**Suction-side cleaner for above-ground pools**

**Who and why**
- For owners of above-ground pools with a vinyl liner who want the floor cleaned while the pool pump runs.
- The buyer is a pool accessories brand that has it made under contract and sells spares. Owners must be able to change wearing parts and clear jams without tools.

**What it must do**
- Wander over the floor and send sand, grit and leaves to the pool's own filter.
- Run on the pump's suction alone: 76 to 95 L/min, up to 0.3 bar. No electricity in the water.
- Never suck itself fast to the liner, nor scratch it.
- Come back onto its foot by itself after climbing the curved edge of the floor.
- Keep the hose from winding up.
- Pass any object up to 20 mm that gets beyond its inlet. Anything larger must stop where the owner can reach it.

**Limits**
- Size without hose: 800 x 500 x 700 mm (length, width, height), for the carton and to stay covered in 0.9 m of water.
- Dry mass: 1.5 kg at most.
- Mates with the soft cuff of 1 1/2 in pool hose, 38.1 mm bore.
- Hauled out full of water by the hose, or by any part that invites a hand: 100 N.
- Lives in chlorinated water and full sun.

**Making it**
- 40,000 a year.
- A cheap product: cost matters more than finish.
- The maker is a plastics moulder with hand assembly. The slides in its moulds can't draw at a slant, so shapes must suit straight pulls.

---

### What the suction has to do

The pump gives 76 to 95 L/min. That water must carry dirt, hold the cleaner down and move it. Three loads size the rest:

- up to 0.3 bar across anything that shuts;
- 100 N along the hose when the cleaner is hauled out;
- 100 N on whatever else a hand can grip.

### Moving without a motor

| Choice | Taken | Alternative | Why the alternative loses |
|---|---|---|---|
| Drive | loose flapper that shuts two tubes in turn | turbine, gears and wheels | shafts and gears running in sand, and many more pieces |
| Tube slope | 48° | 70° | stands 708 mm high, over the 700 mm limit, and only 0.34 of the thrust is horizontal, against 0.67 |
| Skirt | 420 mm pleated disc | 300 mm disc | tips at about 20° and comes to rest at about 30°, so it can't right itself |
| Body | two housings, cemented | one moulding | the tube sockets and the mouth draw 19.5° apart, which needs a slanted slide |

Each tube is 35 x 1.5 mm and 440 mm long. Its 32 mm bore holds 804 mm² x 440 mm = 0.35 kg of water. At 85 L/min the water runs at 1.42 L/s / 804 mm² = 1.8 m/s. When the flapper shuts that tube, the column's momentum, 0.35 x 1.8 = 0.6 N s, jerks the cleaner along the tubes. The other tube then draws the flapper across. A hop of a few millimetres is an estimate.

The flapper is a 25° wedge between seats 42° apart, so it swings 17°. It has no pin. Its 3.3 mm nose rocks in a 3.5 mm groove, and 0.6 to 1.4 mm of side play lets sand through. A baffle below keeps it in. The baffle's opening lies slightly to the rear, which starts the beat, and passes a 20 mm ball on either beat. The passages above pass a larger one, so a ball that is too large stops at the valve.

### Holding on without sticking

Water reaches the mouth by six channels in the foot pad, 6 x 24 x 7.5 = 1,080 mm², and by two relief windows above the disc, 2 x 24 x 15.4 = 740 mm². Some 59% of the area therefore serves the floor. The speed there is 76 to 95 L/min over 1,820 mm², or 0.7 to 0.9 m/s. Without the windows all the water would go under the disc, and the pressure that holds it down would rise by (1,820 / 1,080)² = 2.8 times. With them I estimate a grip of 20 to 35 N.

The disc's 120 folds are hollow and open at the rim. Each is 1.2 to 2.8 mm wide and about 8 mm high, so together they give some 2,000 mm², more than the channels need. Twenty ribs under the smooth centre stop suction from closing the gap: about 6 mm stays open at the roots of the pleats.

The disc spins freely on the pad's ring, with 1.5 mm of play on the diameter. That lets the cleaner turn and wander.

### Getting back onto its foot

Flooded, the cleaner weighs about 190 g, centred some 117 mm behind the disc's axis and 90 mm up (an estimate). About the disc's rim it tips at atan((210 - 117) / 90) = 46°. Without a stop it would fall to about 63° and lie on its hose end. A soft strap behind the tubes catches it at 43°. A 40 x 20 x 6 mm steel bar under the strap draws that side, which leads, back down after a climb. It costs margin here: it hangs some 80 mm beyond the disc's rim, and without its 33 g (under water) the cleaner would tip only at about 55°. The strap is also the bumper and the natural handle.

### The hose end

The head joins both tubes in a U-bend, leads the water out sideways into two ducts and brings these together at a neck. It parts midway between the tubes, so both shells open toward the joint.

The spigot turns in an acetal bearing with 0.25 mm of radial play. Friction should be near 0.15 N m, to be tested against the hose's twist. There is no seal, since a leak only lets pool water in.

The hose's pull runs through a retainer, a washer, the collar and its quarter-turn lugs, then from the head through a key into the tubes:

- washer on collar: 100 N / 250 mm² = 0.4 MPa;
- one lug alone: 100 N / about 50 mm² = 2 MPa;
- key in the notches of both tubes: 100 N / 13 mm² = 8 MPa.

The key lies between the tubes and enters each one's wall by 0.9 mm. The 0.5 mm left under each notch keeps the bore shut and smooth. The key's barbs pass the notches freely and spring only through the head's far walls, where the slot is shallower.

The lugs have 0.3 mm of room under their ledges, so that scatter in the mouldings doesn't jam the collar before its detents.

The spigot's taper, 38.4 to 39.1 mm, stretches a 38.1 mm cuff over its whole length.

### Pieces and processes

At 40,000 a year moulds pay, and colour goes into the melt. ASA bears sun and cements and welds to itself. Acetal slides and springs. TPU takes the wear and spares the liner.

| Pieces | Material | Process | What it asks of the shape |
|---|---|---|---|
| Disc, foot pad, flapper, strap, weight holder | TPU, from 80 Shore A (disc) to 55 Shore D (flapper) | injection moulding | folds and pockets open toward the pull; lips short enough to strip |
| Foot and valve housings | ASA | injection moulding | joint square to the tubes; laps inside the flanks |
| Head shells, collar, spigot, retainer | ASA | injection moulding | draft; ridges that melt in the welds |
| Baffle, bearing, thrust washer, head key | acetal (POM) | injection moulding | open shapes, no side holes |
| Two drive tubes | ASA | extruded, sawn, notched | one plain section |
| Strap weight | stainless steel 316 | sawn bar, drilled, tumbled | stock section |

There are no screws, cables or bought mechanisms. The hose is the owner's.

### Building it, and opening it again

1. Cement the housings together and the tubes into them, with the tubes' notches facing each other.
2. Press the bearing into the collar, put the spigot through, add the washer and weld the retainer on.
3. Weld the head shells.
4. Snap the weight into its holder, slide the holder onto the strap and push the strap's lower end into the body.
5. Push the head onto the tubes; the same move takes the strap's upper end. Slide the key in from the side until it snaps, and twist the collar on.
6. From below, put in the flapper, baffle, disc and foot pad.

At the foot the owner reverses only the last step. The pad strips off, the disc drops, the baffle unsnaps and the flapper falls out. That reaches every wearing part of the foot and any jam at the valve.

It doesn't reach a twig in the head: twisting the collar off opens the neck, but the U-bend lies round a corner from there. So the head sits on the tubes without cement, with 0.25 mm of radial play, and the key locks it. The owner pulls the key out sideways, with some 25 N by estimate, and draws the head off, which opens the U-bend from below. The strap is about 100 mm longer than the straight way between its brackets, so it lets the head go and keeps it from getting lost.

### Check against the brief

| Target | Verdict |
|---|---|
| 800 x 500 x 700 mm | met: about 708 x 420 x 594 mm |
| 1.5 kg dry | met by estimate: about 1.3 kg, to be weighed |
| Runs on 76 to 95 L/min, up to 0.3 bar | to be tested; the flapper's web sees 3.4 MPa at a steady 0.3 bar, and the shock of each beat adds to that: a full vacuum in the shut tube, 1 bar, would make it 11 MPa, so the web's fatigue must be worked out before release |
| Picks up sand, grit and leaves | to be tested: the folds are narrow, so leaves must slip under the disc as it hops |
| Doesn't stick to or scratch the liner | to be tested; the relief windows open above the disc, and soft pieces meet the liner |
| Comes back onto its foot | to be tested: only 3° between 43° and 46°, with a rigid disc and no hose; a centre of mass 5 mm further back leaves about 1°, so it must be measured, and the strap bowed further out if need be |
| Hose doesn't wind up | to be tested |
| Passes 20 mm beyond the inlet | met as drawn for a 20 mm ball, and larger balls stop at the valve; the narrowest way, between flapper and baffle, is about 20.5 mm, which scatter in the mouldings mustn't use up; long twigs may pass it and lodge in the head, which the owner takes off by hand; to be tested with them |
| 38.1 mm cuff | met |
| 100 N haul | to be tested: lugs, washer and strap are lightly stressed, but the strap brackets, the cuff's grip and the key's hold on the tubes need a pull test; not met by the key's own grip, which gives way at some 25 N so that the owner can take the head off; that stays open until the key gets a catch to release before pulling, or the buyer, who must be asked, exempts it; not shown for the disc, whose hold by the pad's strippable lips must be worked out |
| Chlorine and sun | to be tested on the chosen grades; chlorine attacks acetal, so the baffle, key, bearing and washer need a grade proven in pool water or another plastic, and the TPU must be a polyether type, as polyester hydrolyses |
| Tool-free wearing parts | to be tested: pad, disc, baffle and flapper come out from below, but the baffle's two recessed catches, and the strap's barbs to change the strap, must be pinched inward by hand, and the head's key must yield to a pull; the swivel is welded and is changed with its collar |
| Straight pulls only | met, at the price of a cemented seam in the body |
| Cheap | not costed; 16 moulds are the main outlay |

design.py (build123d, millimetres) builds the pieces and their assembly, and ends with product, the parts list, where each made piece names the folder of its shop programs. Its other words: bodies: what moves as one, the first standing still; joins: how the copies of a body hold; joints: a tree, each at 0 in the pose drawn; holds_by: the pair that keeps a setting, or hand, or load; stops: copies that meet at the end of a range; order: each copy with the way it comes from, and how far; show: about six seconds of the product at work; along: threaded on before the wire is fixed; yearly: how many are made in a year; spec: the ratings, loads, sizes and flows of such a product; turn: leaves its place by turning. Part 1 of 2:

FILE: design.py
"""Suction-side pool cleaner: a flapper shuts two drive tubes in turn, and the water hammer moves it over the floor."""

import functools
import math

from build123d import *


DRAFT = 0.7
FIT = 0.25                      # play of moulded pieces that move

# Stem. Stations (_S) run up the tubes from the flapper's apex, offsets (_B) toward the strap.
SLOPE = 48
APEX = (0, 75, 127)
TUBE_D, TUBE_WALL, TUBE_PITCH = 35, 1.5, 45
SOCKET_D, SOCKET_DEPTH, CEMENT_GAP = 40, 22, 0.1
BODY_TOP_S, HEAD_S = 40, 436
TUBE_S = BODY_TOP_S - SOCKET_DEPTH
TUBE_LENGTH = HEAD_S + SOCKET_DEPTH - TUBE_S
TUBE_B = TUBE_PITCH / 2
DUCT_R = 16.5                   # bore beyond the tubes' ends

# Body
WALL = 2.5
SEAT_ANGLE, GROOVE_R = 21, 3.5  # each seat to the tubes; the groove in which the flapper rocks
ROOF_R, ROOF_CROWN = 7.2, 2
CHAMBER_HALF, FLANK_DRAFT = 26, 1
CORE_SLOPE = 67.5               # the chamber's core leaves through the mouth this way
NOSE_R, NOSE_SLOPE, NOSE_Y, EDGE_R = 52, 66, -52, 2.5
FLANGE_D, FLANGE_Z, FLANGE_T = 134, 21.5, 3.8
FOOT_D, FOOT_Z, FOOT_T, NECK_Y = 102, 10.5, 3, -35   # foot plate that the pad grips
FOOT_RIB_Y, FOOT_RIB_R, FOOT_RIB_T = (-31, -12, 24), 48.5, 2.4   # tie the foot plate to the flange
DUCT_TAPER_S, DUCT_END_S, DUCT_END_R = -15, -84, 9
WEB_T, WEB_HALF, WEB_S, TIE_T = 3, 6, 12, 3.6
NUB_W, NUB_H = 4, 2.2
KEEL_TOP, KEEL_FLANK, KEEL_DEPTH = 0.8, 13, 13
HOOD = [(-41, 23), (-35, 36), (-24, 45), (-9, 48.5), (16, 47), (50, 41)]
HOOD_UNDER = [(-38, 23), (-32.5, 34), (-22.5, 42), (-8.5, 45.3), (16, 43.8), (50, 37.8)]
HOOD_PLAN = [(47.5, -45), (47, -38), (29.5, 44)]
INLET_HALF, INLET_Z = 12, (25.6, 41)   # relief window under each hood
JOINT_S = -95.5                 # the body is two mouldings, lapped at the line on its flanks, as no slide draws at a slant
KEEL = [(-41, -22), (-45, -64), (-44, JOINT_S + 0.5)]
LAP_B, LAP_T, LAP_H = (-26, 36), 1.3, 7         # a cemented lap inside each flank
LATCH_B, LATCH_S, LATCH_X = (-40, -30), (-101, JOINT_S), 22.5

# Strap brackets
HOOP_HALF, HOOP_T, HOOP_PITCH, HOOP_OVER, HOOP_R = 16, 3.4, 11, 6.2, 4
HOOPS, HOOP_ROOT_B = 3, TUBE_B + 6
HOOP_SPAN = (HOOPS - 1) * HOOP_PITCH
BODY_HOOP_S, BODY_STRAP_B = -52, 52
HEAD_HOOP_Z, HEAD_STRAP_B = 6, 47.8

# Strap
STRAP_W, STRAP_T, STRAP_EDGE, STRAP_PLAY = 25.5, 5.2, 1, 0.2   # play at the slot's narrow end
WAIST_W, WAIST_L = 20, HOOP_T + 0.8           # the middle hoop lies in a notch in each edge, between two solid shoulders
BARB_L, BARB_LAND, BARB_TIP_W = 14, 1, 17     # the arrowhead beyond it
EYE_W, EYE_ALONG = 11, (-14, 9)               # lets the two barbs be pinched together
STRAP_HOLE_D, STRAP_HOLE_Y = 4.5, 219
STRAP_KNEE_S, STRAP_KNEE_R, STRAP_NECK_S, STRAP_NECK_R = -19, 8, 399, 105
STRAP_SAG, STRAP_SAG_R = (222, 73), 130
STRAP_BOW_Y, STRAP_BOW_R = 378, 90

# Strap weight
HOLDER_SLOPE, HOLDER_RUN = 22.5, 72   # the middle of the holder lies so far up the strap from its sag
BAND_PITCH, BAND_L, BAND_T, BAND_GRIP, BAND_LEAD = 69, 6, 2.2, 0.4, 0.6
BELLY_L, BELLY_DEPTH, BELLY_R, PEG_H, PEG_PRESS = 68, 17.5, 4, 1.8, 0.4
WEIGHT_W, WEIGHT_T, WEIGHT_L, WEIGHT_HOLE_D = 20, 6, 40, 5
POCKET_PLAY, POCKET_LIP, POCKET_LIP_H, POCKET_LIP_L = 0.1, 0.7, 1.2, 8    # the weight snaps in under the strap

# Flapper
FLAPPER_R, FLAPPER_ANGLE, FLAPPER_HALF, FLAPPER_WALL = 87, 25, 25.4, 5
FLAPPER_NOSE_R = GROOVE_R - 0.2
POCKET_FROM, POCKET_TO = 4, 80
RIPPLES, RIPPLE_PITCH, RIPPLE_H, RIPPLE_T = 5, 18, 3, 3.5
DIMPLE_D, DIMPLE_DEPTH, DIMPLE_PITCH, DIMPLE_ANGLE = 9, 1.5, 15, 6.5
SWING = 2 * SEAT_ANGLE - FLAPPER_ANGLE

# Baffle
BAFFLE_S, BAFFLE_T = LATCH_S[0] - 0.05, 2.5   # its underside lies on the windows' sills
ORIFICE_W, ORIFICE_B = 34, (-25, 27.5)        # a little to the rear, to start the flapper; either throat passes a 20 mm ball
RAIL_X, RAIL_T, RAIL_B, RAIL_GAP = 19.5, 2.2, (-33, 45), 0.9
SKIRT_L, SKIRT_W, SKIRT_T, SKIRT_B = 28, 36, 2.2, (-52, -32)
FINGER_W, FINGER_SLIT, FINGER_ROOT_B, CATCH, CATCH_L = 3, 2, -10, 1.2, 4
BEAM_T, BEAM_H, BEAM_B, LEG_B = 2.1, 5, (-34, 40), 29
LEDGE_S = BAFFLE_S + BAFFLE_T + 0.3           # suction lifts it against two ledges, which keep it off the flapper
LEDGE_HALF, LEDGE_B, TAB_H = 10, -36, 1.6

# Foot pad
PAD_D, MOUTH_D, SOLE_Z = 136, 66, 7.5
PAD_RING_D, PAD_PLAY = 108.5, 0.1
PAD_LIP, PAD_LIP_H, PAD_LIP_ARC, PAD_LIP_AT = 1.5, 4, 40, (-25, 90, 205)
SHELF_R, SHELF_Z = (61, 64.5), 16.3
KEY_X, KEY_Y = 28, -35
CHANNELS, CHANNEL_W, TREAD_WALL = 6, 24, 3   # with the pleats, these take over half of the flow off the floor

# Pleated disc
DISC_D, DISC_HOLE_D, HUB_D, HUB_Z, HUB_T = 420, 110, 142, 16.5, 4
PLEAT_BAND_R, PLEAT_ROOT_R, PLEAT_ROOT_Z, DISC_FLAT_R = 121, 125, 10.5, 202
DISC_T, SKIRT_SHEET = 2.4, 1.4
PLEATS, PLEAT_W, PLEAT_WALL, PLEAT_DRAFT = 120, 3.4, 1.1, 5
PLEAT_CREST, PLEAT_RIM_Z, PLEAT_BEND_R = (142, 17), 9.5, 45
DISC_RIBS, DISC_RIB_R, DISC_RIB_T, DISC_RIB_Z = 20, (78, 110, 116, 119), 1.8, 2.5   # under the smooth centre, which suction draws down onto them

# Head, from the mouths of its sockets
HEAD_WALL = 2.3
RIM_D, RIM_Z = 44.4, (3, 10)
BRIDGE_HALF, BRIDGE_Z = 16.5, (3.5, 15)
DOME_FLOOR_Z, DOME_STEP_Z, DOME_Z, DOME_R = 25, 36, 41, 19.6
LOBE_R, LOBE_X, LOBE_Z, LOBE_BEND_R, LOBE_ANGLE = 18.3, 25, 46, 55, 70
OUTLET_R = 14                   # from the U-bend to each side duct
ARCH_Z, ARCH_R, ARCH_TOP_R, ARCH_T = 44, 49.5, 7, 1.7   # the U-bend's roof between the side ducts, which pass a larger ball than the valve does
SEAM_H, SEAM_T, SEAM_ARC = 1.3, 1.6, (-112, 39.8)
TONGUE_W, TONGUE_H, TONGUE_PLAY, TONGUE_ARC = 1, 1.2, 0.1, (-95, 32)   # a step inside the seam locates the shells for welding
DIRECTOR_W, DIRECTOR_H = 0.6, 0.3             # energy director: the ridge that melts in the weld
LIP_L, LIP_W, LIP_Z, LIP_T = 63, 57, 93, 2.6
GUSSET_T, GUSSET_B, GUSSET_Z = 3.2, 28, 70
KEY_Z, KEY_T, KEY_HALF, KEY_NECK = 15.6, 3, 6, 4.7   # lies between the tubes, in a notch in each, and locks the head onto them
NECK_D, NECK_BORE, NECK_H = 47, 42, 9
BAYONET_D, BAYONET_X = 51, (-15, 18)          # the ledge on each shell's half of the neck

# Swivel
COLLAR_D, COLLAR_H, COLLAR_ROOF_T = 56, 24, 2.2
COLLAR_S = HEAD_S + LIP_Z + LIP_T
COLLAR_PLAY, LUG_H, LUG_ARC, LUG_TURN = 0.2, 4, 72, 90   # a quarter turn locks the collar on the neck
LUG_RAMP, LUG_ROOM = 2, 0.3                   # the ledges' ramps lead the lugs in, and leave room to reach the detents; suction seats the rim
DETENT_R, DETENT_GRIP = 3, 0.35               # drops into a notch in each lug
HOSE_D, CUFF_GRIP = 38.1, (0.3, 1)            # cuff of 1 1/2 in pool hose, stretched by so much at the taper's tip and root
JOURNAL_D, SPIGOT_BORE, SPIGOT_H, CUFF_Z = 38, 33, 54, 32
SPIGOT_FLANGE_D, SPIGOT_FLANGE_T = 57, 3
RIDGE_D, RIDGE_ROOT_D, RIDGE_T, RIDGE_Z, RIDGE_PITCH, RIDGES = 46, 41, 3, 11, 8.5, 3
BUSH_WALL, BUSH_L, BUSH_FLANGE_D, BUSH_FLANGE_T = 1.6, 7, 54, 1.5
WASHER_D, WASHER_T, END_FLOAT = 46, 2, 0.5
RETAINER_D, RETAINER_H, RETAINER_FLOOR = 45, 4.5, 2.5
CRUSH_RIBS, CRUSH_R, CRUSH_H = 6, 0.8, 0.55   # press the bearing into the collar
BUSH_BORE = JOURNAL_D + 2 * FIT
BUSH_D = BUSH_BORE + 2 * BUSH_WALL
SPIGOT_S = COLLAR_S + COLLAR_H + BUSH_FLANGE_T
WASHER_Z = -(BUSH_FLANGE_T + BUSH_L + WASHER_T)
RETAINER_Z = WASHER_Z - END_FLOAT - RETAINER_H
SPIGOT_END_Z = RETAINER_Z + RETAINER_FLOOR

UP = (Align.CENTER, Align.CENTER, Align.MIN)
FAR, WIDE = 220, 35             # beyond the body, and beyond its flanks


def sin(degrees):
    return math.sin(math.radians(degrees))


def cos(degrees):
    return math.cos(math.radians(degrees))


def tan(degrees):
    return math.tan(math.radians(degrees))


def leaning(origin, slope):
    """A plane whose x runs across the cleaner and whose z rises rearward at that slope."""
    return Plane(origin=origin, x_dir=(1, 0, 0), z_dir=(0, cos(slope), sin(slope)))


STEM = leaning(APEX, SLOPE)
CORE = leaning(APEX, CORE_SLOPE)
NOSE = leaning((0, NOSE_Y, FLANGE_Z + FLANGE_T), NOSE_SLOPE)
JOINT = STEM.offset(JOINT_S)
SIDE = Plane(origin=APEX, x_dir=STEM.y_dir, z_dir=(1, 0, 0))   # sketches in (offset, station)


def on_stem(b, s):
    return STEM.from_local_coords((0, b, s))


def box_corners(x0, x1, y0, y1):
    return [(x0, y0), (x1, y0), (x1, y1), (x0, y1)]


def outline(points, plane=Plane.XY):
    """A face on the plane, bounded by straight lines."""
    with BuildSketch(plane) as sketch:
        with BuildLine():
            Polyline(points, close=True)
        make_face()
    return sketch.sketch


def drafted(face, way, depth, taper=DRAFT):
    """A face extruded that way, its sides leaning in by the taper."""
    with BuildPart() as solid:
        extrude(face, depth, dir=way)
        if taper:
            draft([f for f in faces() if abs(f.normal_at().dot(Vector(way))) < 0.01], Plane(face.face().center(), z_dir=way), taper)
    return solid.part


def both_ways(face, half, taper=DRAFT):
    """A face on x = 0, extruded to each side with draft."""
    with BuildPart() as slab:
        add(drafted(face, (1, 0, 0), half, taper))
        mirror(about=Plane.YZ)
    return slab.part


def turned(points):
    """A body of revolution about z from its (r, z) corners."""
    with BuildPart() as ring:
        revolve(outline(points, Plane.XZ), Axis.Z)
    return ring.part


# ---------------------------------------------------------------- body

def vee(radius, length=FAR):
    """Side view of the valve chamber: two seats that meet in a round groove."""
    root = Vector(radius * cos(SEAT_ANGLE), radius * sin(SEAT_ANGLE))
    end = root + Vector(sin(SEAT_ANGLE), -cos(SEAT_ANGLE)) * length
    with BuildSketch(SIDE) as sketch:
        with BuildLine():
            Polyline(root, end, (-end.X, end.Y), (-root.X, root.Y))
            ThreePointArc((-root.X, root.Y), (0, radius), root)
        make_face()
    return sketch.sketch


def between_flanks(half):
    """The room between two flanks, which open toward the mouth."""
    top, bottom = half - 20 * tan(FLANK_DRAFT), half + FAR * tan(FLANK_DRAFT)
    plane = Plane(origin=APEX, x_dir=(1, 0, 0), z_dir=-CORE.y_dir)
    with BuildPart() as room:
        extrude(outline([(-top, 20), (-bottom, -FAR), (bottom, -FAR), (top, 20)], plane), FAR, both=True)
    return room.part


def flank_x(b, s):
    """Half the chamber's width at that offset and station."""
    return CHAMBER_HALF - CORE.to_local_coords(on_stem(b, s)).Z * tan(FLANK_DRAFT)


def behind_nose(inset, plane=NOSE):
    """The room behind the round nose wall, or behind a face so far inside it."""
    radius, half = NOSE_R - inset, WIDE + 1
    corner = NOSE_R - math.sqrt(radius ** 2 - half ** 2)
    with BuildPart() as room:
        with BuildSketch(plane):
            with BuildLine():
                ThreePointArc((-half, corner), (0, inset), (half, corner))
                Polyline((half, corner), (half, FAR), (-half, FAR), (-half, corner))
            make_face()
        extrude(amount=FAR, both=True)
    return room.part


@functools.cache
def chamber(inset=0.0):
    """The valve chamber and its mouth, carried on below the floor."""
    with BuildPart() as room:
        extrude(vee(GROOVE_R - inset), WIDE, both=True)
        add(between_flanks(CHAMBER_HALF - inset), mode=Mode.INTERSECT)
        add(behind_nose(WALL + inset), mode=Mode.INTERSECT)
    return room.part


@functools.cache
def valve_room():
    """The chamber above the joint, whose front corners are filled so that its core draws along the tubes."""
    corner = Axis(NOSE.origin, NOSE.z_dir).intersect(JOINT)
    with BuildPart() as room:
        add(chamber())
        split(bisect_by=JOINT)
        add(behind_nose(WALL + 0.7, leaning(corner, SLOPE - 1)), mode=Mode.INTERSECT)
    return room.part


def duct(inside):
    """A tube socket and the tapering duct under it, about z: its outside, or the bore."""
    r, seat = SOCKET_D / 2, TUBE_D / 2 + CEMENT_GAP
    with BuildPart() as solid:
        with BuildSketch(Plane.XZ):
            with BuildLine():
                if inside:
                    mouth = seat + SOCKET_DEPTH * tan(0.5)
                    bend = (DUCT_R - (TUBE_S - DUCT_TAPER_S + 10) * tan(1), DUCT_TAPER_S - 10)
                    end = (DUCT_END_R - WALL, DUCT_END_S)
                    top = [(0, BODY_TOP_S + NUB_H + 1), (mouth + 0.6, BODY_TOP_S + NUB_H + 1), (mouth + 0.6, BODY_TOP_S), (mouth, BODY_TOP_S - 0.8), (seat, TUBE_S), (DUCT_R, TUBE_S)]
                else:
                    bend, end = (r, DUCT_TAPER_S), (DUCT_END_R, DUCT_END_S)
                    top = [(0, BODY_TOP_S), (r - 0.6, BODY_TOP_S), (r, BODY_TOP_S - 0.6)]
                Polyline(end, (0, DUCT_END_S), *top, bend)
                TangentArc(bend, end, tangent=Vector(bend) - Vector(top[-1]))
            make_face()
        revolve(axis=Axis.Z)
    return solid.part


def at_tubes(shape):
    return [STEM.location * Pos(0, b, 0) * Rot(Z=90 if b < 0 else -90) * shape for b in (-TUBE_B, TUBE_B)]


def strap_slot(b, end, middle, entry):
    """The way for the strap through a bracket, in the stem's frame: its full width in the first hoop, its waist in the middle and the last."""
    way = math.copysign(1, entry - end)
    with BuildPart() as slot:
        for start, width in ((end, WAIST_W), (middle + way * HOOP_PITCH / 2, STRAP_W)):
            with BuildSketch(Plane.XY.offset(start), mode=Mode.PRIVATE) as section:
                with Locations((0, b)):
                    RectangleRounded(width + FIT, STRAP_T + STRAP_PLAY + 2 * abs(start - end) * tan(0.55), 0.6)
            add(drafted(section.sketch, (0, 0, way), abs(entry - start), -0.55))
    return slot.part


def hoop(b, pull):
    """One rib of a bracket for a strap at that offset, drafted across the cleaner ("X") or toward the strap ("Y")."""
    root, back = HOOP_ROOT_B, b + HOOP_OVER
    lean, crown = (back - root) * tan(DRAFT), HOOP_HALF * tan(DRAFT)
    with BuildPart() as rib:
        with BuildSketch():
            add(outline([(-HOOP_HALF - lean, root), (HOOP_HALF + lean, root), (HOOP_HALF, back - crown), (0, back), (-HOOP_HALF, back - crown)]))
            fillet([v for v in vertices() if v.Y > root and abs(v.X) > 1], HOOP_R)
        extrude(amount=HOOP_T, both=True)
        thick, thin = (HOOP_T + lean) / 2, (HOOP_T - lean) / 2 - 0.1
        side = outline([(root - 1, -thick), (back + 1, -thin), (back + 1, thin), (root - 1, thick)], Plane.YZ)
        add(both_ways(side, HOOP_HALF + 1, DRAFT if pull == "X" else 0), mode=Mode.INTERSECT)
    return rib.part


def round_plate(diameter, z, thickness):
    """A disc whose faces are drafted to both sides of the parting."""
    with BuildPart() as plate:
        with Locations((0, 0, z - 1)):
            Cylinder(diameter / 2, thickness + 2, align=UP)
        add(both_ways(outline([(-FAR, z), (FAR, z), (FAR, z + thickness), (-FAR, z + thickness)], Plane.YZ), diameter / 2 + 1, 0.55), mode=Mode.INTERSECT)
    return plate.part


def hood():
    """The arched hood over the right relief window."""
    with BuildPart() as arch:
        for x, grow in ((CHAMBER_HALF + 1, 0.45), (HOOD_PLAN[0][0] + 1, -0.25)):
            with BuildSketch(Plane.YZ.offset(x)):
                with BuildLine():
                    over = Spline([(y - grow * (z < 46 and y < 0), z + grow * (z > 23)) for y, z in HOOD])
                    under = Spline([(y + grow * (z < 43 and y < 0), z - grow * (z > 23)) for y, z in HOOD_UNDER])
                    Line(over @ 0, under @ 0)
                    Line(over @ 1, under @ 1)
                make_face()
        loft(ruled=True)
        extrude(outline([(0, HOOD_PLAN[0][1]), *HOOD_PLAN[:2], HOOD_PLAN[2], (0, HOOD_PLAN[2][1])]), 60, dir=(0, 0, 1), mode=Mode.INTERSECT)
    return arch.part


def keel():
    """The sharp rib that runs down the front duct onto the roof."""
    top, base = KEEL_TOP / 2, KEEL_TOP / 2 + KEEL_DEPTH * tan(KEEL_FLANK)
    with BuildPart() as rib:
        loft([outline([(-top, b), (top, b), (base, b + KEEL_DEPTH), (-base, b + KEEL_DEPTH)], STEM.offset(s)) for b, s in KEEL], ruled=True)
    return rib.part


@functools.cache
def body_block():
    """Roof, flanks, nose and hoods of the body as one solid, from which both housings are cut."""
    with BuildPart() as block:
        add(both_ways(vee(ROOF_R), WIDE, ROOF_CROWN))
        add(between_flanks(CHAMBER_HALF + WALL), mode=Mode.INTERSECT)
        add(behind_nose(0), mode=Mode.INTERSECT)
        above = [e for e in edges() if e.bounding_box().max.Z > FLANGE_Z]
        fillet([e for e in above if abs(e.center().X) > CHAMBER_HALF or e.center().Y < 0 and abs(e.center().X) > 1], EDGE_R)
        add([hood(), hood().mirror(Plane.YZ)])
        add(keel())
    return block.part


def joint_laps(play):
    """The laps of the valve housing, or with the cement's gap their rebates in the foot housing."""
    (front, rear), low = LAP_B, JOINT_S - LAP_H - play
    plan = [(way * (flank_x(b, JOINT_S) + LAP_T + play), b) for way, b in ((1, front - 1), (1, rear + 1), (-1, rear + 1), (-1, front - 1))]
    with BuildPart() as laps:
        extrude(outline([(front - play, JOINT_S), (front + LAP_H / 2 - play, low), (rear - 1 + play, low), (rear + play, JOINT_S)], SIDE), WIDE, both=True)
        add(drafted(outline(plan, JOINT), -STEM.z_dir, LAP_H + 1, 1), mode=Mode.INTERSECT)
        add(between_flanks(CHAMBER_HALF - 10 * play), mode=Mode.SUBTRACT)
    return laps.part


@functools.cache
def valve_housing_outside():
    """The upper part of the body before its chamber, bores and strap slot are cored."""
    r, bed = SOCKET_D / 2, BODY_STRAP_B - STRAP_T / 2 - 2 * FIT
    with BuildPart() as housing:
        add(body_block())
        split(bisect_by=JOINT)
        add(at_tubes(duct(False)))
        # A web and a cross tie join the sockets, and leave a slot over the chamber's apex
        add(both_ways(outline(box_corners(-WEB_HALF, WEB_HALF, WEB_S + 1, BODY_TOP_S - 1), SIDE), WEB_T / 2, 1))
        tie = [(0.2 - r, WEB_S), (0, WEB_S - 0.3), (r - 0.2, WEB_S), (r - 0.4, WEB_S + 1.2), (0, WEB_S + TIE_T), (0.4 - r, WEB_S + 1.2)]
        extrude(outline(tie, Plane(origin=APEX, x_dir=(1, 0, 0), z_dir=-STEM.y_dir)), TUBE_B, both=True)
        for b in (-TUBE_B, TUBE_B):
            nub = drafted(outline(box_corners(b - NUB_W / 2, b + NUB_W / 2, BODY_TOP_S - 1.5, BODY_TOP_S + NUB_H), SIDE.offset(TUBE_D / 2)), (1, 0, 0), WALL - 0.3, 5)
            add([nub, nub.mirror(Plane.YZ)])
        # Lower strap bracket: a rib to lie on, and three hoops
        add(both_ways(outline(box_corners(HOOP_ROOT_B, bed, BODY_HOOP_S - HOOP_T, BODY_HOOP_S + HOOP_SPAN), SIDE), WEB_T / 2, 2))
        add([STEM.location * Pos(0, 0, BODY_HOOP_S + k * HOOP_PITCH) * hoop(BODY_STRAP_B, "X") for k in range(HOOPS)])
    return housing.part


def body_slot(past=0.0):
    return STEM.location * strap_slot(BODY_STRAP_B, BODY_HOOP_S - HOOP_T, BODY_HOOP_S + HOOP_PITCH, BODY_TOP_S + past)


def make_valve_housing():
    with BuildPart() as housing:
        add(valve_housing_outside())
        add(valve_room(), mode=Mode.SUBTRACT)
        add(at_tubes(duct(True)), mode=Mode.SUBTRACT)
        add(body_slot(), mode=Mode.SUBTRACT)
        add(joint_laps(0))
    return housing.part


@functools.cache
def foot_housing_outside():
    """The lower part of the body before its mouth is cored."""
    neck = [(NECK_Y, FOOT_Z + 1.5), (FAR, FOOT_Z + 1.5), (FAR, FAR), (-FAR, FAR), (-FAR, FLANGE_Z + 1.5), (NECK_Y, FLANGE_Z + 1.5)]
    with BuildPart() as housing:
        add(body_block())
        split(bisect_by=JOINT, keep=Keep.BOTTOM)
        # Below the flange only the flanks and the rear wall go on, to the foot plate
        add(both_ways(outline(neck, Plane.YZ), FLANGE_D / 2), mode=Mode.INTERSECT)
        add([round_plate(FLANGE_D, FLANGE_Z, FLANGE_T), round_plate(FOOT_D, FOOT_Z, FOOT_T)])
        for y in FOOT_RIB_Y:
            section = outline(box_corners(y - FOOT_RIB_T / 2, y + FOOT_RIB_T / 2, FOOT_Z + 1.5, FLANGE_Z + 1.5), Plane.YZ)
            add(both_ways(section, math.sqrt(FOOT_RIB_R ** 2 - (abs(y) + FOOT_RIB_T / 2) ** 2), 0.55))
        # Relief windows, and the windows that the baffle latches in
        for way in (1, -1):
            add(drafted(outline(box_corners(-INLET_HALF, INLET_HALF, *INLET_Z), Plane.YZ.offset(way * CHAMBER_HALF)), (way, 0, 0), 6, -1), mode=Mode.SUBTRACT)
            add(drafted(outline(box_corners(*LATCH_B, LATCH_S[0], LATCH_S[1] + 1), SIDE.offset(way * LATCH_X)), (way, 0, 0), 12, -1), mode=Mode.SUBTRACT)
    return housing.part


def baffle_keyway(inset):
    """The groove in the rear wall, whose end is the baffle's rear ledge; or, so much smaller, the baffle's tab."""
    wall = GROOVE_R / cos(SEAT_ANGLE) - BAFFLE_S * tan(SEAT_ANGLE)
    return along_core(box_corners(inset - LEDGE_HALF, LEDGE_HALF - inset, wall - 8, wall + TAB_H - inset), 45, 10, SLOPE + SEAT_ANGLE - CORE_SLOPE)


@functools.cache
def mouth():
    """The room in the foot housing, with the baffle's ledges at the nose and in the rear wall"""
    with BuildPart() as ledge:
        add(CORE.location * along_core(box_corners(-LEDGE_HALF, LEDGE_HALF, LEDGE_B - 12, LEDGE_B), 10, 15, -1))
        split(bisect_by=STEM.offset(LEDGE_S))
    with BuildPart() as room:
        add(CORE.location * baffle_keyway(0))
        split(bisect_by=STEM.offset(LEDGE_S), keep=Keep.BOTTOM)
        add(chamber())
        add(ledge.part, mode=Mode.SUBTRACT)
    return room.part


def make_foot_housing():
    with BuildPart() as housing:
        add(foot_housing_outside())
        add(mouth(), mode=Mode.SUBTRACT)
        add(joint_laps(CEMENT_GAP), mode=Mode.SUBTRACT)
    return housing.part


def make_drive_tube():
    with BuildPart() as tube:
        with BuildSketch():
            Circle(TUBE_D / 2)
            Circle(TUBE_D / 2 - TUBE_WALL, mode=Mode.SUBTRACT)
        extrude(amount=TUBE_LENGTH)
        # A notch for the head's key, which leaves the bore whole
        with Locations((0, TUBE_B - KEY_HALF, HEAD_S + KEY_Z - FIT - TUBE_S)):
            Box(TUBE_D, TUBE_D, KEY_T + 2 * FIT, align=(Align.CENTER, Align.MIN, Align.MIN), mode=Mode.SUBTRACT)
    return tube.part


# ---------------------------------------------------------------- valve

def flapper_dimples():
    radius = (DIMPLE_D ** 2 / 4 + DIMPLE_DEPTH ** 2) / (2 * DIMPLE_DEPTH)
    with BuildPart() as balls:
        with Locations([Rot(X=a) * Pos(k * DIMPLE_PITCH, 0, DIMPLE_DEPTH - FLAPPER_R - radius) for a in (-DIMPLE_ANGLE, DIMPLE_ANGLE) for k in (-1, 0, 1)]):
            Sphere(radius)
    return balls.part


def flapper_plan(inset, start, end):
    """Seen from a seat, the flapper widens with the chamber."""
    half = lambda r: FLAPPER_HALF - inset + r * tan(DRAFT)
    return outline([(-half(start), -start), (-half(end), -end), (half(end), -end), (half(start), -start)], Plane.XZ)


def ripple(offset, side):
    """All that lies on one side of a line along the flapper's rippled web."""
    crests = [(RIPPLE_H / 2 * (-1) ** k * (k > 1) + offset, -k * RIPPLE_PITCH / 2) for k in range(2 * RIPPLES + 1)]
    with BuildPart() as room:
        with BuildSketch(Plane.YZ):
            with BuildLine():
                Spline(crests)
                Polyline(crests[0], (offset, 30), (side * 60, 30), (side * 60, crests[-1][1] - 30), (offset, crests[-1][1] - 30), crests[-1])
            make_face()
        extrude(amount=60, both=True)
    return room.part


@functools.cache
def make_flapper():
    """Its apex is the origin, and it hangs down -z"""
    half = FLAPPER_ANGLE / 2
    root = Vector(FLAPPER_NOSE_R * cos(half), FLAPPER_NOSE_R * sin(half))
    end = root + Vector(sin(half), -cos(half)) * math.sqrt(FLAPPER_R ** 2 - FLAPPER_NOSE_R ** 2)
    with BuildPart() as flapper:
        with BuildSketch(Plane.YZ):
            with BuildLine():
                ThreePointArc((-root.X, root.Y), (0, FLAPPER_NOSE_R), root)
                Line(root, end)
                ThreePointArc(end, (0, -FLAPPER_R), (-end.X, end.Y))
                Line((-end.X, end.Y), (-root.X, root.Y))
            make_face()
            fillet(vertices().group_by(Axis.Y)[0], 1)
        extrude(amount=FLAPPER_HALF + 5, both=True)
        plan = flapper_plan(0, -10, FLAPPER_R + 10)
        add(drafted(plan, (0, 1, 0), 30, 1) + drafted(plan, (0, -1, 0), 30, 1), mode=Mode.INTERSECT)
        for side in (1, -1):
            pocket = drafted(flapper_plan(FLAPPER_WALL, POCKET_FROM, POCKET_TO), (0, side, 0), 30, -1)
            add(pocket & ripple(side * RIPPLE_T / 2, side), mode=Mode.SUBTRACT)
        add(flapper_dimples(), mode=Mode.SUBTRACT)
    return flapper.part


TO_CORE = CORE.location.inverse()
BAFFLE_PLANE = Plane(TO_CORE * STEM.offset(BAFFLE_S).location)   # its underside; y is the offset


def along_core(points, low, high, taper):
    """A prism along the baffle's way in, whose outline (x, offset) lies on the baffle's underside."""
    corners = [BAFFLE_PLANE.from_local_coords((x, b, 0)) for x, b in points]
    middle = sum(corners, Vector()) / len(corners)
    with BuildPart() as prism:
        extrude(outline([(c.X, c.Y) for c in corners], Plane.XY.offset(middle.Z - low)), low + high, dir=(0, 0, 1))
        draft(faces().filter_by(Axis.Z, reverse=True), Plane.XY.offset(middle.Z), taper)
    return prism.part


@functools.cache
def make_baffle():
    """The plate that keeps the flapper in; it goes in along +z"""
    flank = flank_x(LATCH_B[1], BAFFLE_S)
    finger = flank - FIT - FINGER_W
    with BuildPart() as baffle:
        with BuildSketch(BAFFLE_PLANE):
            Rectangle(2 * WIDE, FAR)
        plate = extrude(amount=BAFFLE_T)
        # Two rails follow the flapper's end
        with BuildPart(mode=Mode.PRIVATE) as rails:
            add(along_core(box_corners(RAIL_X - RAIL_T / 2, RAIL_X + RAIL_T / 2, *RAIL_B), 30, 40, 0.6))
            mirror(about=Plane.YZ)
            split(bisect_by=BAFFLE_PLANE.offset(1))
            Cylinder(FLAPPER_R + RAIL_GAP, 80, rotation=(0, 90, 0), mode=Mode.SUBTRACT)
        add(rails.part)
        # A skirt lies against the nose; it is the grip
        with BuildPart(mode=Mode.PRIVATE) as skirt:
            add(along_core(box_corners(-SKIRT_W / 2, SKIRT_W / 2, *SKIRT_B), SKIRT_L, 10, -1))
            split(bisect_by=BAFFLE_PLANE.offset(1), keep=Keep.BOTTOM)
            add(TO_CORE * behind_nose(WALL + FIT + SKIRT_T), mode=Mode.SUBTRACT)
        add(skirt.part)
        add(TO_CORE * chamber(FIT), mode=Mode.INTERSECT)
        # A tab runs in the rear wall's groove, so that the plate goes in one way only
        add(baffle_keyway(FIT) & plate)
        add(along_core(box_corners(-ORIFICE_W / 2, ORIFICE_W / 2, *ORIFICE_B), 14, 14, -1), mode=Mode.SUBTRACT)
        # A spring finger along each flank, with a catch for the window
        slit = along_core(box_corners(finger - FINGER_SLIT, finger, -50, FINGER_ROOT_B), 14, 14, -1)
        add([slit, slit.mirror(Plane.YZ)], mode=Mode.SUBTRACT)
        # A beam under each edge deepens the finger, and ends in a leg that stands on the foot pad and carries the rear
        with BuildPart(mode=Mode.PRIVATE) as beam:
            side = [(BEAM_B[0], BAFFLE_S + 1), (BEAM_B[0] + BEAM_H / 2, BAFFLE_S - BEAM_H), (LEG_B, BAFFLE_S - BEAM_H)]
            side += [(LEG_B + 30 * tan(SEAT_ANGLE + 3), BAFFLE_S - BEAM_H - 30), (BEAM_B[1] + 30 * tan(SEAT_ANGLE - 4), BAFFLE_S - BEAM_H - 30), (BEAM_B[1], BAFFLE_S + 1)]
            extrude(TO_CORE * outline(side, SIDE), WIDE, both=True)
            middle = finger + FINGER_W / 2
            add(along_core(box_corners(middle - BEAM_T / 2, middle + BEAM_T / 2, BEAM_B[0] - 5, BEAM_B[1] + 5), 50, 20, -0.55), mode=Mode.INTERSECT)
            split(bisect_by=Plane(TO_CORE * Pos(0, 0, FOOT_Z)))
        add([beam.part, beam.part.mirror(Plane.YZ)])
        with BuildPart(mode=Mode.PRIVATE) as catch:
            ramp = [(flank - 1.5, 0), (flank + CATCH, 0), (flank + CATCH - 0.05, 0.5), (flank - FIT - 0.2, BAFFLE_T), (flank - 1.5, BAFFLE_T)]
            extrude(outline(ramp, Plane(origin=BAFFLE_PLANE.origin, x_dir=(1, 0, 0), z_dir=-BAFFLE_PLANE.y_dir)), 60, both=True)
            add(along_core(box_corners(flank - 3, flank + 3, LATCH_B[1] - 0.6 - CATCH_L, LATCH_B[1] - 0.6), 5, 8, 1), mode=Mode.INTERSECT)
        add([catch.part, catch.part.mirror(Plane.YZ)])
    return baffle.part


# ---------------------------------------------------------------- foot and disc

@functools.cache
def make_foot_pad():
    """The sole that slides on the floor; its ring is the disc's bearing"""
    mouth, rim, ring, seat, lip = MOUTH_D / 2, PAD_D / 2, PAD_RING_D / 2, FOOT_D / 2 + PAD_PLAY, FOOT_Z + FOOT_T
    sole = [(mouth + 0.1, FOOT_Z), (mouth, SOLE_Z), (mouth + 0.1, 1.5), (mouth + 1, 0), (rim - 1.5, 0), (rim - 0.1, 2), (rim, SOLE_Z), (rim - 0.1, FOOT_Z - 1), (rim - 1, FOOT_Z)]
    shelf = [(SHELF_R[1] + 0.15, FOOT_Z), (SHELF_R[1], SHELF_Z - 0.6), (SHELF_R[1] - 0.6, SHELF_Z), (SHELF_R[0], SHELF_Z), (SHELF_R[0] - 0.15, FOOT_Z)]
    bearing = [(ring + 0.1, FOOT_Z), (ring - 0.05, FLANGE_Z - 0.8), (ring - 0.6, FLANGE_Z - 0.2), (seat + 0.8, FLANGE_Z - 0.2), (seat + 0.15, FLANGE_Z - 0.8), (seat, FOOT_Z)]
    with BuildSketch() as hollows:
        Circle(rim - TREAD_WALL - 0.5)
        Circle(mouth + TREAD_WALL + 0.5, mode=Mode.SUBTRACT)
        with PolarLocations(rim / 2, CHANNELS, start_angle=90):
            Rectangle(rim, CHANNEL_W + 2 * TREAD_WALL + 1, mode=Mode.SUBTRACT)
        fillet(vertices(), 2)
    with BuildPart() as pad:
        add(turned(sole + shelf + bearing))
        channel = outline([(-CHANNEL_W / 2 - 1, -1), (CHANNEL_W / 2 + 1, -1), (CHANNEL_W / 2, SOLE_Z), (-CHANNEL_W / 2, SOLE_Z)], Plane.YZ.offset(mouth - 8))
        channel = drafted(channel, (1, 0, 0), rim, 0)
        with PolarLocations(0, CHANNELS, start_angle=90):
            add(channel, mode=Mode.SUBTRACT)
        add([drafted(face, (0, 0, 1), SOLE_Z - 0.5, 3) for face in hollows.sketch.faces()], mode=Mode.SUBTRACT)
        # Lips stretch over the foot plate's rim
        for angle in PAD_LIP_AT:
            section = [(seat + 1, lip), (seat - PAD_LIP, lip), (seat - PAD_LIP, lip + 0.5), (seat + 1, lip + PAD_LIP_H)]
            revolve(outline(section, Plane.XZ.rotated((0, 0, angle - PAD_LIP_ARC / 2))), Axis.Z, PAD_LIP_ARC)
        # Two keys stand in the foot plate's gap, and keep the pad from turning
        key = drafted(outline(box_corners(KEY_X - 3, KEY_X, KEY_Y - 5, KEY_Y), Plane.XY.offset(FOOT_Z)), (0, 0, 1), FOOT_T - 0.5, 2)
        add([key, key.mirror(Plane.YZ)])
    return pad.part


def sheet_z(r):
    """Height of the disc's upper face between the pleats."""
    return SKIRT_SHEET + (PLEAT_ROOT_Z - SKIRT_SHEET) * max(DISC_FLAT_R - r, 0) / (DISC_FLAT_R - PLEAT_ROOT_R)


def pleat(inset):
    """One pleat along +x: its outside, or the fold under it."""
    half, depth = PLEAT_W / 2 - inset, 14
    flare, rim = depth * tan(PLEAT_DRAFT), DISC_D / 2
    with BuildLine() as crest:
        root, top, end = Vector(PLEAT_ROOT_R, 0, PLEAT_ROOT_Z), Vector(PLEAT_CREST[0], 0, PLEAT_CREST[1]), Vector(rim, 0, PLEAT_RIM_Z)
        FilletPolyline(root + (root - top).normalized() * 4, top, end + (end - top).normalized() * 4, radius=PLEAT_BEND_R)
    path = Wire(crest.line.edges())
    start = min((0, 1), key=lambda t: (path @ t).X)
    with BuildPart() as fold:
        with BuildSketch(Plane(origin=path @ start, x_dir=(0, 1, 0), z_dir=(path % start) * (1 - 2 * start))):
            add(outline([(-half, -inset), (-half - flare, -depth), (half + flare, -depth), (half, -inset)]))
            if not inset:
                fillet(vertices().group_by(Axis.Y)[-1], PLEAT_WALL)
        sweep(path=path)
    return fold.part


def disc_faces():
    """The (r, z) corners of the disc's upper and lower face, from the hole to the rim."""
    hole, hub, top = DISC_HOLE_D / 2, HUB_D / 2, HUB_Z + HUB_T
    upper = [(hole, top), (hub - 1, top), (hub, top - 1.4), (PLEAT_BAND_R, PLEAT_ROOT_Z + 0.5), (PLEAT_ROOT_R, PLEAT_ROOT_Z), (DISC_FLAT_R, SKIRT_SHEET), (DISC_D / 2, SKIRT_SHEET)]
    lower = [(hole + 0.1, HUB_Z + 0.6), (hole + 0.7, HUB_Z), (hub, HUB_Z), (PLEAT_BAND_R, PLEAT_ROOT_Z + 0.5 - DISC_T), (PLEAT_CREST[0], sheet_z(PLEAT_CREST[0]) - SKIRT_SHEET), (DISC_FLAT_R, 0), (DISC_D / 2, 0)]
    return upper, lower


def sector(points):
    """One pleat's share of a body of revolution, about +x."""
    with BuildPart() as wedge:
        revolve(outline(points, Plane.XZ.rotated((0, 0, -180 / PLEATS))), Axis.Z, 360 / PLEATS)
    return wedge.part


def all_round(one, centre):
    """One sector patterned round a plain centre, as one solid: the faces where they meet drop out."""
    at_centre = lambda face: all(abs(math.hypot(v.X, v.Y) - PLEAT_BAND_R) < 0.001 for v in face.vertices()) and face.geom_type == GeomType.CYLINDER
    at_side = lambda face: abs(abs(math.degrees(math.atan2(face.center().Y, face.center().X))) - 180 / PLEATS) < 0.001
    skin = [face for face in one.faces() if not at_centre(face) and not at_side(face)]
    faces = [Rot(Z=k * 360 / PLEATS) * face for k in range(PLEATS) for face in skin]
    return Solid(Shell(faces + [face for face in centre.faces() if not at_centre(face)]))


@functools.cache
def pleat_sectors():
    """One sector of the pleated band, and of the room under it."""
    upper, lower = disc_faces()
    rim, floor = DISC_D / 2, -10
    bounds = sector([(PLEAT_BAND_R, floor), (rim, floor), (rim, SKIRT_SHEET), (rim - 20 * tan(1), 20), (PLEAT_BAND_R, 20)])
    with BuildPart() as under:
        add(sector([(PLEAT_BAND_R, floor), *lower[3:], (rim, floor)]))
        add(pleat(PLEAT_WALL))
        add(bounds, mode=Mode.INTERSECT)
    with BuildPart() as band:
        add(sector([(PLEAT_BAND_R, floor), *upper[3:], (rim, floor)]))
        add(pleat(0))
        add(bounds, mode=Mode.INTERSECT)
        add(under.part, mode=Mode.SUBTRACT)
    return band.part, under.part


@functools.cache
def disc_ribs():
    """Ribs that keep the smooth centre 6 mm off the floor, so that water and dirt reach the foot at any suction"""
    root, toe, heel, end = DISC_RIB_R
    under = lambda r: HUB_Z + (PLEAT_ROOT_Z + 0.5 - DISC_T - HUB_Z) * (r - HUB_D / 2) / (PLEAT_BAND_R - HUB_D / 2)
    with BuildPart() as rib:
        with BuildSketch(Plane.XZ):
            add(outline([(root, under(root) + 0.5), (toe, DISC_RIB_Z), (heel, DISC_RIB_Z), (end, under(end) + 0.5)]))
        extrude(amount=DISC_RIB_T, both=True)
        add(drafted(outline(box_corners(root - 1, end + 1, -DISC_RIB_T / 2, DISC_RIB_T / 2), Plane.XY.offset(HUB_Z)), (0, 0, -1), HUB_Z, 1), mode=Mode.INTERSECT)
    return [place * rib.part for place in PolarLocations(0, DISC_RIBS)]


def make_pleated_disc():
    upper, lower = disc_faces()
    with BuildPart() as centre:
        add(turned(upper[:4] + lower[3::-1]))
        add(disc_ribs())
    with BuildPart() as disc:
        add(all_round(pleat_sectors()[0], centre.part), clean=False)
    return disc.part


# ---------------------------------------------------------------- head (the rear shell is on +y; the front one is turned round)

def dome_section(r, z):
    """A tube's round side, run straight on to the parting."""
    wide, side = r + TUBE_B * tan(DRAFT), (r * cos(DRAFT), TUBE_B + r * sin(DRAFT))
    with BuildSketch(Plane.XY.offset(z)) as half:
        with BuildLine():
            Polyline((-side[0], side[1]), (-wide, 0), (wide, 0), side)
            ThreePointArc(side, (0, TUBE_B + r), (-side[0], side[1]))
        make_face()
    return half.sketch


def level(z, way):
    """A plane across the head at z, which rises (1) or falls (-1) from the parting by the draft."""
    return Plane(origin=(0, 0, z), x_dir=(1, 0, 0), z_dir=(0, -way * sin(DRAFT), cos(DRAFT)))


def dome(inset):
    """Half of the U-bend that joins the tubes: its outside, or the room in it."""
    with BuildPart() as bend:
        half = dome_section(DOME_R - inset, DOME_Z)
        revolve(half, Axis((0, 0, DOME_Z), (1, 0, 0)), 90)
        extrude(half, DOME_Z, dir=(0, 0, -1))
        if inset:
            split(bisect_by=level(DOME_FLOOR_Z + inset, 1))
        else:
            extrude(dome_section(SOCKET_D / 2, DOME_STEP_Z), DOME_STEP_Z, dir=(0, 0, -1))
            split(bisect_by=level(DOME_FLOOR_Z, -1))
    return bend.part


LOBE_CENTRE = Vector(LOBE_X - LOBE_BEND_R, 0, LOBE_Z)


def lobe(radius, top):
    """Half of the right side duct, which rises from beside the U-bend to the neck."""
    with BuildPart() as side:
        with BuildSketch(Plane.XY.offset(LOBE_Z)) as half:
            with Locations((LOBE_X, 0)):
                Circle(radius)
            split(bisect_by=Plane.XZ, keep=Keep.BOTTOM)
        revolve(half.sketch, Axis(LOBE_CENTRE, (0, -1, 0)), LOBE_ANGLE)
        revolve(half.sketch, Axis((0, 0, LOBE_Z), (-1, 0, 0)), 90)
        split(bisect_by=Plane.XY.offset(top), keep=Keep.BOTTOM)
        split(bisect_by=Plane.YZ, keep=Keep.TOP)
    return side.part


def along_seam(inner, outer, start, end):
    """A band on the parting that follows the right side duct, between two radii of it."""
    low, bend = Vector(LOBE_X, LOBE_Z), Vector(LOBE_CENTRE.X, LOBE_Z)
    rim = lambda r, a: low + Vector(r * cos(a), r * sin(a)) if a <= 0 else bend + Vector(cos(a), sin(a)) * (LOBE_BEND_R + r)
    with BuildSketch(Plane.XZ) as band:
        with BuildLine():
            for r in (inner, outer):
                ThreePointArc(rim(r, start), rim(r, start / 2), rim(r, 0))
                ThreePointArc(rim(r, 0), rim(r, end / 2), rim(r, end))
            for a in (start, end):
                Line(rim(inner, a), rim(outer, a))
        make_face()
    return band.sketch


def half_turned(points):
    with BuildPart() as ring:
        revolve(outline(points, Plane.XZ), Axis.Z, 180)
    return ring.part

def toward_back(points, depth, taper=DRAFT):
    """An outline (x, z) on the head's parting, extruded with draft."""
    return drafted(outline(points, Plane.XZ), (0, 1, 0), depth, taper)


LUG_END_X = (BAYONET_D / 2 + COLLAR_PLAY) * sin(LUG_ARC / 2)
RAMP = Plane(origin=(0, 0, LUG_H - NECK_D / 2 * tan(DRAFT)), z_dir=(tan(LUG_RAMP), -tan(DRAFT), 1))   # under the ledge on +y, from the lip


def neck_half():
    """Half of the neck, from the lip up: a ledge with a lead-in, a ramp and an end stop, and a detent under it"""
    r, out, (entry, end), stop = NECK_D / 2, BAYONET_D / 2, BAYONET_X, LUG_END_X + FIT
    ramp = lambda x: RAMP.origin.Z - x * tan(LUG_RAMP)
    with BuildPart() as neck:
        add(half_turned([(0, -1), (out, -1), (out, NECK_H - 1), (out - 2, NECK_H + 1), (0, NECK_H + 1)]))
        ledge = [(entry, ramp(entry) + 0.8), (entry + 3, ramp(entry + 3)), (stop, ramp(stop)), (stop, -2), (end, -2), (end, NECK_H + 2), (entry, NECK_H + 2)]
        add(toward_back(ledge, out + 1), mode=Mode.INTERSECT)
        add(half_turned([(0, -1), (r, -1), (r, NECK_H - 0.8), (r - 1, NECK_H + 1), (0, NECK_H + 1)]))
        with Locations((0, r + COLLAR_PLAY + DETENT_GRIP - DETENT_R, -1)):
            Cylinder(DETENT_R, LUG_H + 2, align=UP)
        split(bisect_by=level(NECK_H, -1), keep=Keep.BOTTOM)
    return neck.part


@functools.cache
def head_outside(bracket):
    """A shell before its passages are cored."""
    r, rim, neck = SOCKET_D / 2, RIM_D / 2, LIP_Z + LIP_T
    with BuildPart() as lip:
        with BuildSketch(Plane.XY.offset(LIP_Z - 1)):
            Ellipse(LIP_W / 2, LIP_L / 2)
            split(bisect_by=Plane.XZ, keep=Keep.BOTTOM)
        extrude(amount=LIP_T + 2)
        split(bisect_by=level(LIP_Z, 1))
        split(bisect_by=level(neck, -1), keep=Keep.BOTTOM)
        add(Pos(0, 0, neck) * neck_half())
    with BuildPart() as gusset:
        extrude(outline([(0, GUSSET_Z), (GUSSET_B, GUSSET_Z), (GUSSET_B - 2.5, GUSSET_Z + 10), (GUSSET_B, LIP_Z + 1), (0, LIP_Z + 1)], Plane.YZ), GUSSET_T, both=True)
        add(toward_back(box_corners(-GUSSET_T / 2, GUSSET_T / 2, DOME_Z, neck + NECK_H), GUSSET_B + 1), mode=Mode.INTERSECT)
    with BuildPart() as shell:
        add(dome(0))
        socket = turned([(0, 0), (r - 0.4, 0), (r, 0.4), (r, RIM_Z[0]), (rim - 0.8, RIM_Z[0] + 0.5), (rim, RIM_Z[0] + 1.2), (rim, RIM_Z[1] - 2.5), (r, RIM_Z[1]), (r, DOME_FLOOR_Z + 1), (0, DOME_FLOOR_Z + 1)])
        add(Pos(0, TUBE_B, 0) * Rot(Z=-90) * socket)
        # A bridge, hollow from below, joins the sockets under the slot
        (low, high), cheek = BRIDGE_Z, BRIDGE_HALF - HEAD_WALL
        add(toward_back([(-BRIDGE_HALF, low), (-cheek, low), (-cheek, high - HEAD_WALL), (cheek, high - HEAD_WALL), (cheek, low), (BRIDGE_HALF, low), (BRIDGE_HALF, high), (-BRIDGE_HALF, high)], 12, -1))
        right = lobe(LOBE_R, LIP_Z + 1)
        add([right, right.mirror(Plane.YZ)])
        bead = drafted(along_seam(LOBE_R - 1, LOBE_R + SEAM_H, *SEAM_ARC), (0, 1, 0), SEAM_T, 3)
        add([bead, bead.mirror(Plane.YZ)])
        add([lip.part, gusset.part])
        if bracket:
            add([Pos(0, 0, HEAD_HOOP_Z + k * HOOP_PITCH) * hoop(HEAD_STRAP_B, "Y") for k in range(HOOPS)])
    return shell.part


def arch(inset):
    """The U-bend's roof on the parting, or a line so far inside it: a pointed arch that follows the side ducts."""
    with BuildSketch(Plane.XZ) as roof:
        for way, mode in ((1, Mode.ADD), (-1, Mode.INTERSECT)):
            with Locations((way * LOBE_CENTRE.X, ARCH_Z)):
                Circle(ARCH_R - inset, mode=mode)
        with Locations((0, ARCH_Z / 2)):
            Rectangle(2 * (LOBE_CENTRE.X + ARCH_R - inset), ARCH_Z)
        fillet(vertices().sort_by(Axis.Y)[-1], ARCH_TOP_R - inset)
    return roof.sketch


@functools.cache
def head_passage(past=1.0):
    """The water's way in a shell: U-bend, its two side outlets, the side ducts and the neck"""
    neck = LIP_Z + LIP_T
    with BuildPart() as throat:
        add(half_turned(box_corners(0, NECK_BORE / 2, neck - 1, neck + NECK_H + past)))
        split(bisect_by=level(neck - 0.3, 1))
    with BuildPart() as bend:
        add(dome(HEAD_WALL))
        add(drafted(arch(ARCH_T), (0, 1, 0), TUBE_PITCH), mode=Mode.INTERSECT)
    with BuildSketch(Plane.YZ) as outlet:
        with Locations((0, LOBE_Z)):
            Circle(OUTLET_R)
        split(bisect_by=Plane.YZ, keep=Keep.TOP)
    with BuildPart() as room:
        right = lobe(LOBE_R - HEAD_WALL, neck + 1)
        add([right, right.mirror(Plane.YZ)])
        add(drafted(arch(0), (0, 1, 0), LOBE_R, -DRAFT), mode=Mode.SUBTRACT)
        add(bend.part)
        extrude(outlet.sketch, LOBE_X, both=True)
        add(throat.part)
    return room.part


def head_bore(past=0.0):
    """The socket for a tube, and the way on into the U-bend."""
    seat = TUBE_D / 2 + FIT
    mouth = seat + SOCKET_DEPTH * tan(0.5)
    return Pos(0, TUBE_B, 0) * Rot(Z=-90) * turned([(0, -1 - past), (mouth + 0.6, -1 - past), (mouth + 0.6, 0), (mouth, 0.8), (seat, SOCKET_DEPTH), (DUCT_R, SOCKET_DEPTH), (DUCT_R - 0.1, DOME_FLOOR_Z + 5), (0, DOME_FLOOR_Z + 5)])


def head_slot(past=0.0):
    return strap_slot(HEAD_STRAP_B, HEAD_HOOP_Z + HOOP_SPAN + HOOP_T, HEAD_HOOP_Z + HOOP_PITCH, -past - 1)


SEAM_R = LOBE_R + (SEAM_H - HEAD_WALL) / 2    # the middle of the joint's face round a side duct


def tongues(play):
    """The two tongues of the front shell, flush with the side ducts' bores, or with play their rebates in the rear one."""
    bore = LOBE_R - HEAD_WALL
    band = along_seam(bore - 5 * play, bore + TONGUE_W + play, TONGUE_ARC[0] - 4 * play, TONGUE_ARC[1] + play)
    with BuildPart() as ribs:
        add(drafted(band, (0, 1 if play else -1, 0), TONGUE_H + play, 1))
        mirror(about=Plane.YZ)
    return ribs.part


@functools.cache
def directors():
    """The front shell's ridges, as moulded. The horn, on the shell beside the seam, melts them into the rear one until the faces shut"""
    half, neck, wall = DIRECTOR_W / 2, LIP_Z + LIP_T, (NECK_D + NECK_BORE) / 4
    ridge = lambda band: drafted(band, (0, -1, 0), DIRECTOR_H, 30)
    strip = lambda *corners: outline(box_corners(*corners), Plane.XZ)
    with BuildSketch(Plane.XZ) as roof:
        add(Plane.XZ.to_local_coords(arch(ARCH_T / 2 - half)))
        add(Plane.XZ.to_local_coords(arch(ARCH_T / 2 + half)), mode=Mode.SUBTRACT)
        add(outline(box_corners(-WIDE, WIDE, -1, LOBE_Z + OUTLET_R + 1)), mode=Mode.SUBTRACT)
    floor, top = DOME_FLOOR_Z + HEAD_WALL / 2, BRIDGE_Z[1] - HEAD_WALL / 2
    with BuildPart() as ridges:
        add(ridge(along_seam(SEAM_R - half, SEAM_R + half, SEAM_ARC[0] + 2, SEAM_ARC[1] + 2.5)))
        add(ridge(strip(wall - half, wall + half, neck + 0.5, neck + NECK_H - 0.5)))
        mirror(about=Plane.YZ)
        add([ridge(roof.sketch), ridge(strip(-DOME_R + 0.5, DOME_R - 0.5, floor - half, floor + half)), ridge(strip(1 - BRIDGE_HALF, BRIDGE_HALF - 1, top - half, top + half))])
    return ridges.part


def key_slot():
    """The key's way through a socket's inner wall, open toward the parting; the key lies on its sill, and its barb catches behind the shallow left end."""
    heights = (KEY_Z - KEY_HALF * tan(DRAFT), KEY_Z + KEY_T + 2 * FIT)
    with BuildPart() as slot:
        add(toward_back(box_corners(-6.5, WIDE, *heights), KEY_HALF + 0.2))
        add(toward_back(box_corners(-WIDE, 0, *heights), KEY_NECK + 0.2))
    return slot.part


def make_head_key():
    """A fork that snaps in between the tubes from the right; a pull on its grip takes it out"""
    half = KEY_HALF - 0.1
    edge = [(8, 2.5), (-19, 2.5), (-19, 4.5), (-14, half), (-11.4, half), (-11.4, KEY_NECK), (-6, KEY_NECK), (-6, half), (15, half),
            (15, 9), (18, 9), (21, 7), (28, 7), (31, 10), (34, 10)]
    return drafted(outline(edge + [(x, -y) for x, y in reversed(edge)]), (0, 0, 1), KEY_T)


def make_head_front():
    with BuildPart() as shell:
        add(head_outside(False))
        add([head_passage(), head_bore(), key_slot().mirror(Plane.YZ)], mode=Mode.SUBTRACT)
        add([tongues(0), directors()])
    return shell.part


def make_head_rear():
    with BuildPart() as shell:
        add(head_outside(True))
        add([head_passage(), head_bore(), key_slot(), head_slot(), tongues(TONGUE_PLAY)], mode=Mode.SUBTRACT)
    return shell.part


# ---------------------------------------------------------------- swivel

def lug_windows():
    """The mould forms the ramps of the collar's lugs through its roof, under the bearing's flange"""
    with BuildSketch() as window:
        Circle(BAYONET_D / 2 + COLLAR_PLAY + 0.2)
        Circle(NECK_D / 2 - 0.5, mode=Mode.SUBTRACT)
        with Locations((0, COLLAR_D / 2)):
            Rectangle(2 * LUG_END_X + 1, COLLAR_D, mode=Mode.INTERSECT)
    with BuildPart() as blade:
        add(drafted(window.sketch, (0, 0, 1), COLLAR_H + 2, -DRAFT))
        split(bisect_by=RAMP.offset(-LUG_ROOM))
    return [blade.part, Rot(Z=180) * blade.part]


def lip_seat():
    """All that lies under the collar's rim, which follows the draft of the head's lip and so bears all round."""
    with BuildPart() as under:
        extrude(outline([(-FAR, -FAR), (FAR, -FAR), (FAR, -FAR * tan(DRAFT)), (0, 0), (-FAR, -FAR * tan(DRAFT))], Plane.YZ), FAR, both=True)
    return under.part


def make_swivel_collar():
    r, bore, seat, root = COLLAR_D / 2, BAYONET_D / 2 + COLLAR_PLAY, BUSH_D / 2 + FIT, NECK_D / 2 + COLLAR_PLAY
    lean, low, roof = COLLAR_H * tan(0.6), COLLAR_H - BUSH_L, COLLAR_H - COLLAR_ROOF_T
    with BuildPart() as lug:
        section = [(bore + 1.5, -0.5), (root + 0.8, -0.5), (root + 0.08, 0.4), (root, LUG_H + 1), (bore + 1.5, LUG_H + 1)]
        revolve(outline(section, Plane.XZ.rotated((0, 0, 90 - LUG_ARC / 2))), Axis.Z, LUG_ARC)
        with Locations((0, root + DETENT_GRIP - DETENT_R, -1)):
            Cone(DETENT_R + 0.16, DETENT_R + 0.08, LUG_H + 3, align=UP, mode=Mode.SUBTRACT)
    with BuildPart() as collar:
        add(turned([(bore + 0.9, -0.5), (r + lean, -0.5), (r, COLLAR_H - 0.6), (r - 0.6, COLLAR_H), (seat + 0.6, COLLAR_H), (seat + 0.1, COLLAR_H - 0.5), (seat, low),
                    (seat + 1.9, low), (seat + 2.05, roof), (bore - 0.15, roof), (bore + 0.1, 0.5)]))
        add([lug.part, Rot(Z=180) * lug.part])
        add([*lug_windows(), lip_seat()], mode=Mode.SUBTRACT)
    return collar.part


def make_swivel_bearing():
    bore, r = BUSH_BORE / 2, BUSH_D / 2
    with BuildPart() as bush:
        add(turned([(bore, -BUSH_L), (r - 0.5, -BUSH_L), (r - 0.03, -BUSH_L + 0.5), (r + 0.05, 0), (BUSH_FLANGE_D / 2, 0), (BUSH_FLANGE_D / 2 - 0.05, BUSH_FLANGE_T), (bore + 0.5, BUSH_FLANGE_T), (bore + 0.1, BUSH_FLANGE_T - 0.4)]))
        with PolarLocations(r + CRUSH_H - CRUSH_R, CRUSH_RIBS):
            Cone(CRUSH_R - 0.15, CRUSH_R, BUSH_L - 1, align=(Align.CENTER, Align.CENTER, Align.MAX))
    return bush.part


def make_thrust_washer():
    """Takes the hose's pull between the retainer and the collar"""
    r, bore = WASHER_D / 2, BUSH_BORE / 2
    with BuildPart() as washer:
        add(turned([(bore, 0), (r, 0), (r - 0.05, WASHER_T), (bore + 0.3, WASHER_T), (bore + 0.02, WASHER_T - 0.3)]))
    return washer.part


def spigot_outside():
    r, root, flange = JOURNAL_D / 2, RIDGE_ROOT_D / 2, SPIGOT_FLANGE_D / 2
    points = [(0, SPIGOT_END_Z), (r - 0.45, SPIGOT_END_Z), (r - 0.13, SPIGOT_END_Z + 0.5), (r, 0),
              (flange - 0.3, 0), (flange, 0.6), (flange, SPIGOT_FLANGE_T - 1), (flange - 0.8, SPIGOT_FLANGE_T - 0.2), (root, SPIGOT_FLANGE_T + 0.4)]
    for k in range(RIDGES):
        z = RIDGE_Z + k * RIDGE_PITCH
        points += [(root, z - RIDGE_T / 2 - 0.6), (RIDGE_D / 2 - 0.6, z - RIDGE_T / 2 + 0.3), (RIDGE_D / 2, z - 0.5), (RIDGE_D / 2, z + 0.5), (RIDGE_D / 2 - 0.6, z + RIDGE_T / 2 - 0.3), (root, z + RIDGE_T / 2 + 0.6)]
    tip, seat = ((HOSE_D + grip) / 2 for grip in CUFF_GRIP)
    return turned(points + [(seat, CUFF_Z), (tip, SPIGOT_H - 1.5), (tip - 0.7, SPIGOT_H), (0, SPIGOT_H)])


def spigot_bore():
    r = SPIGOT_BORE / 2
    top, low = r + (SPIGOT_H - RIDGE_Z) * tan(0.55), r + (RIDGE_Z - SPIGOT_END_Z) * tan(0.55)
    return turned([(0, SPIGOT_END_Z), (low, SPIGOT_END_Z), (r, RIDGE_Z), (top, SPIGOT_H), (0, SPIGOT_H)])


def make_hose_spigot():
    with BuildPart() as spigot:
        add(spigot_outside())
        add(spigot_bore(), mode=Mode.SUBTRACT)
    return spigot.part
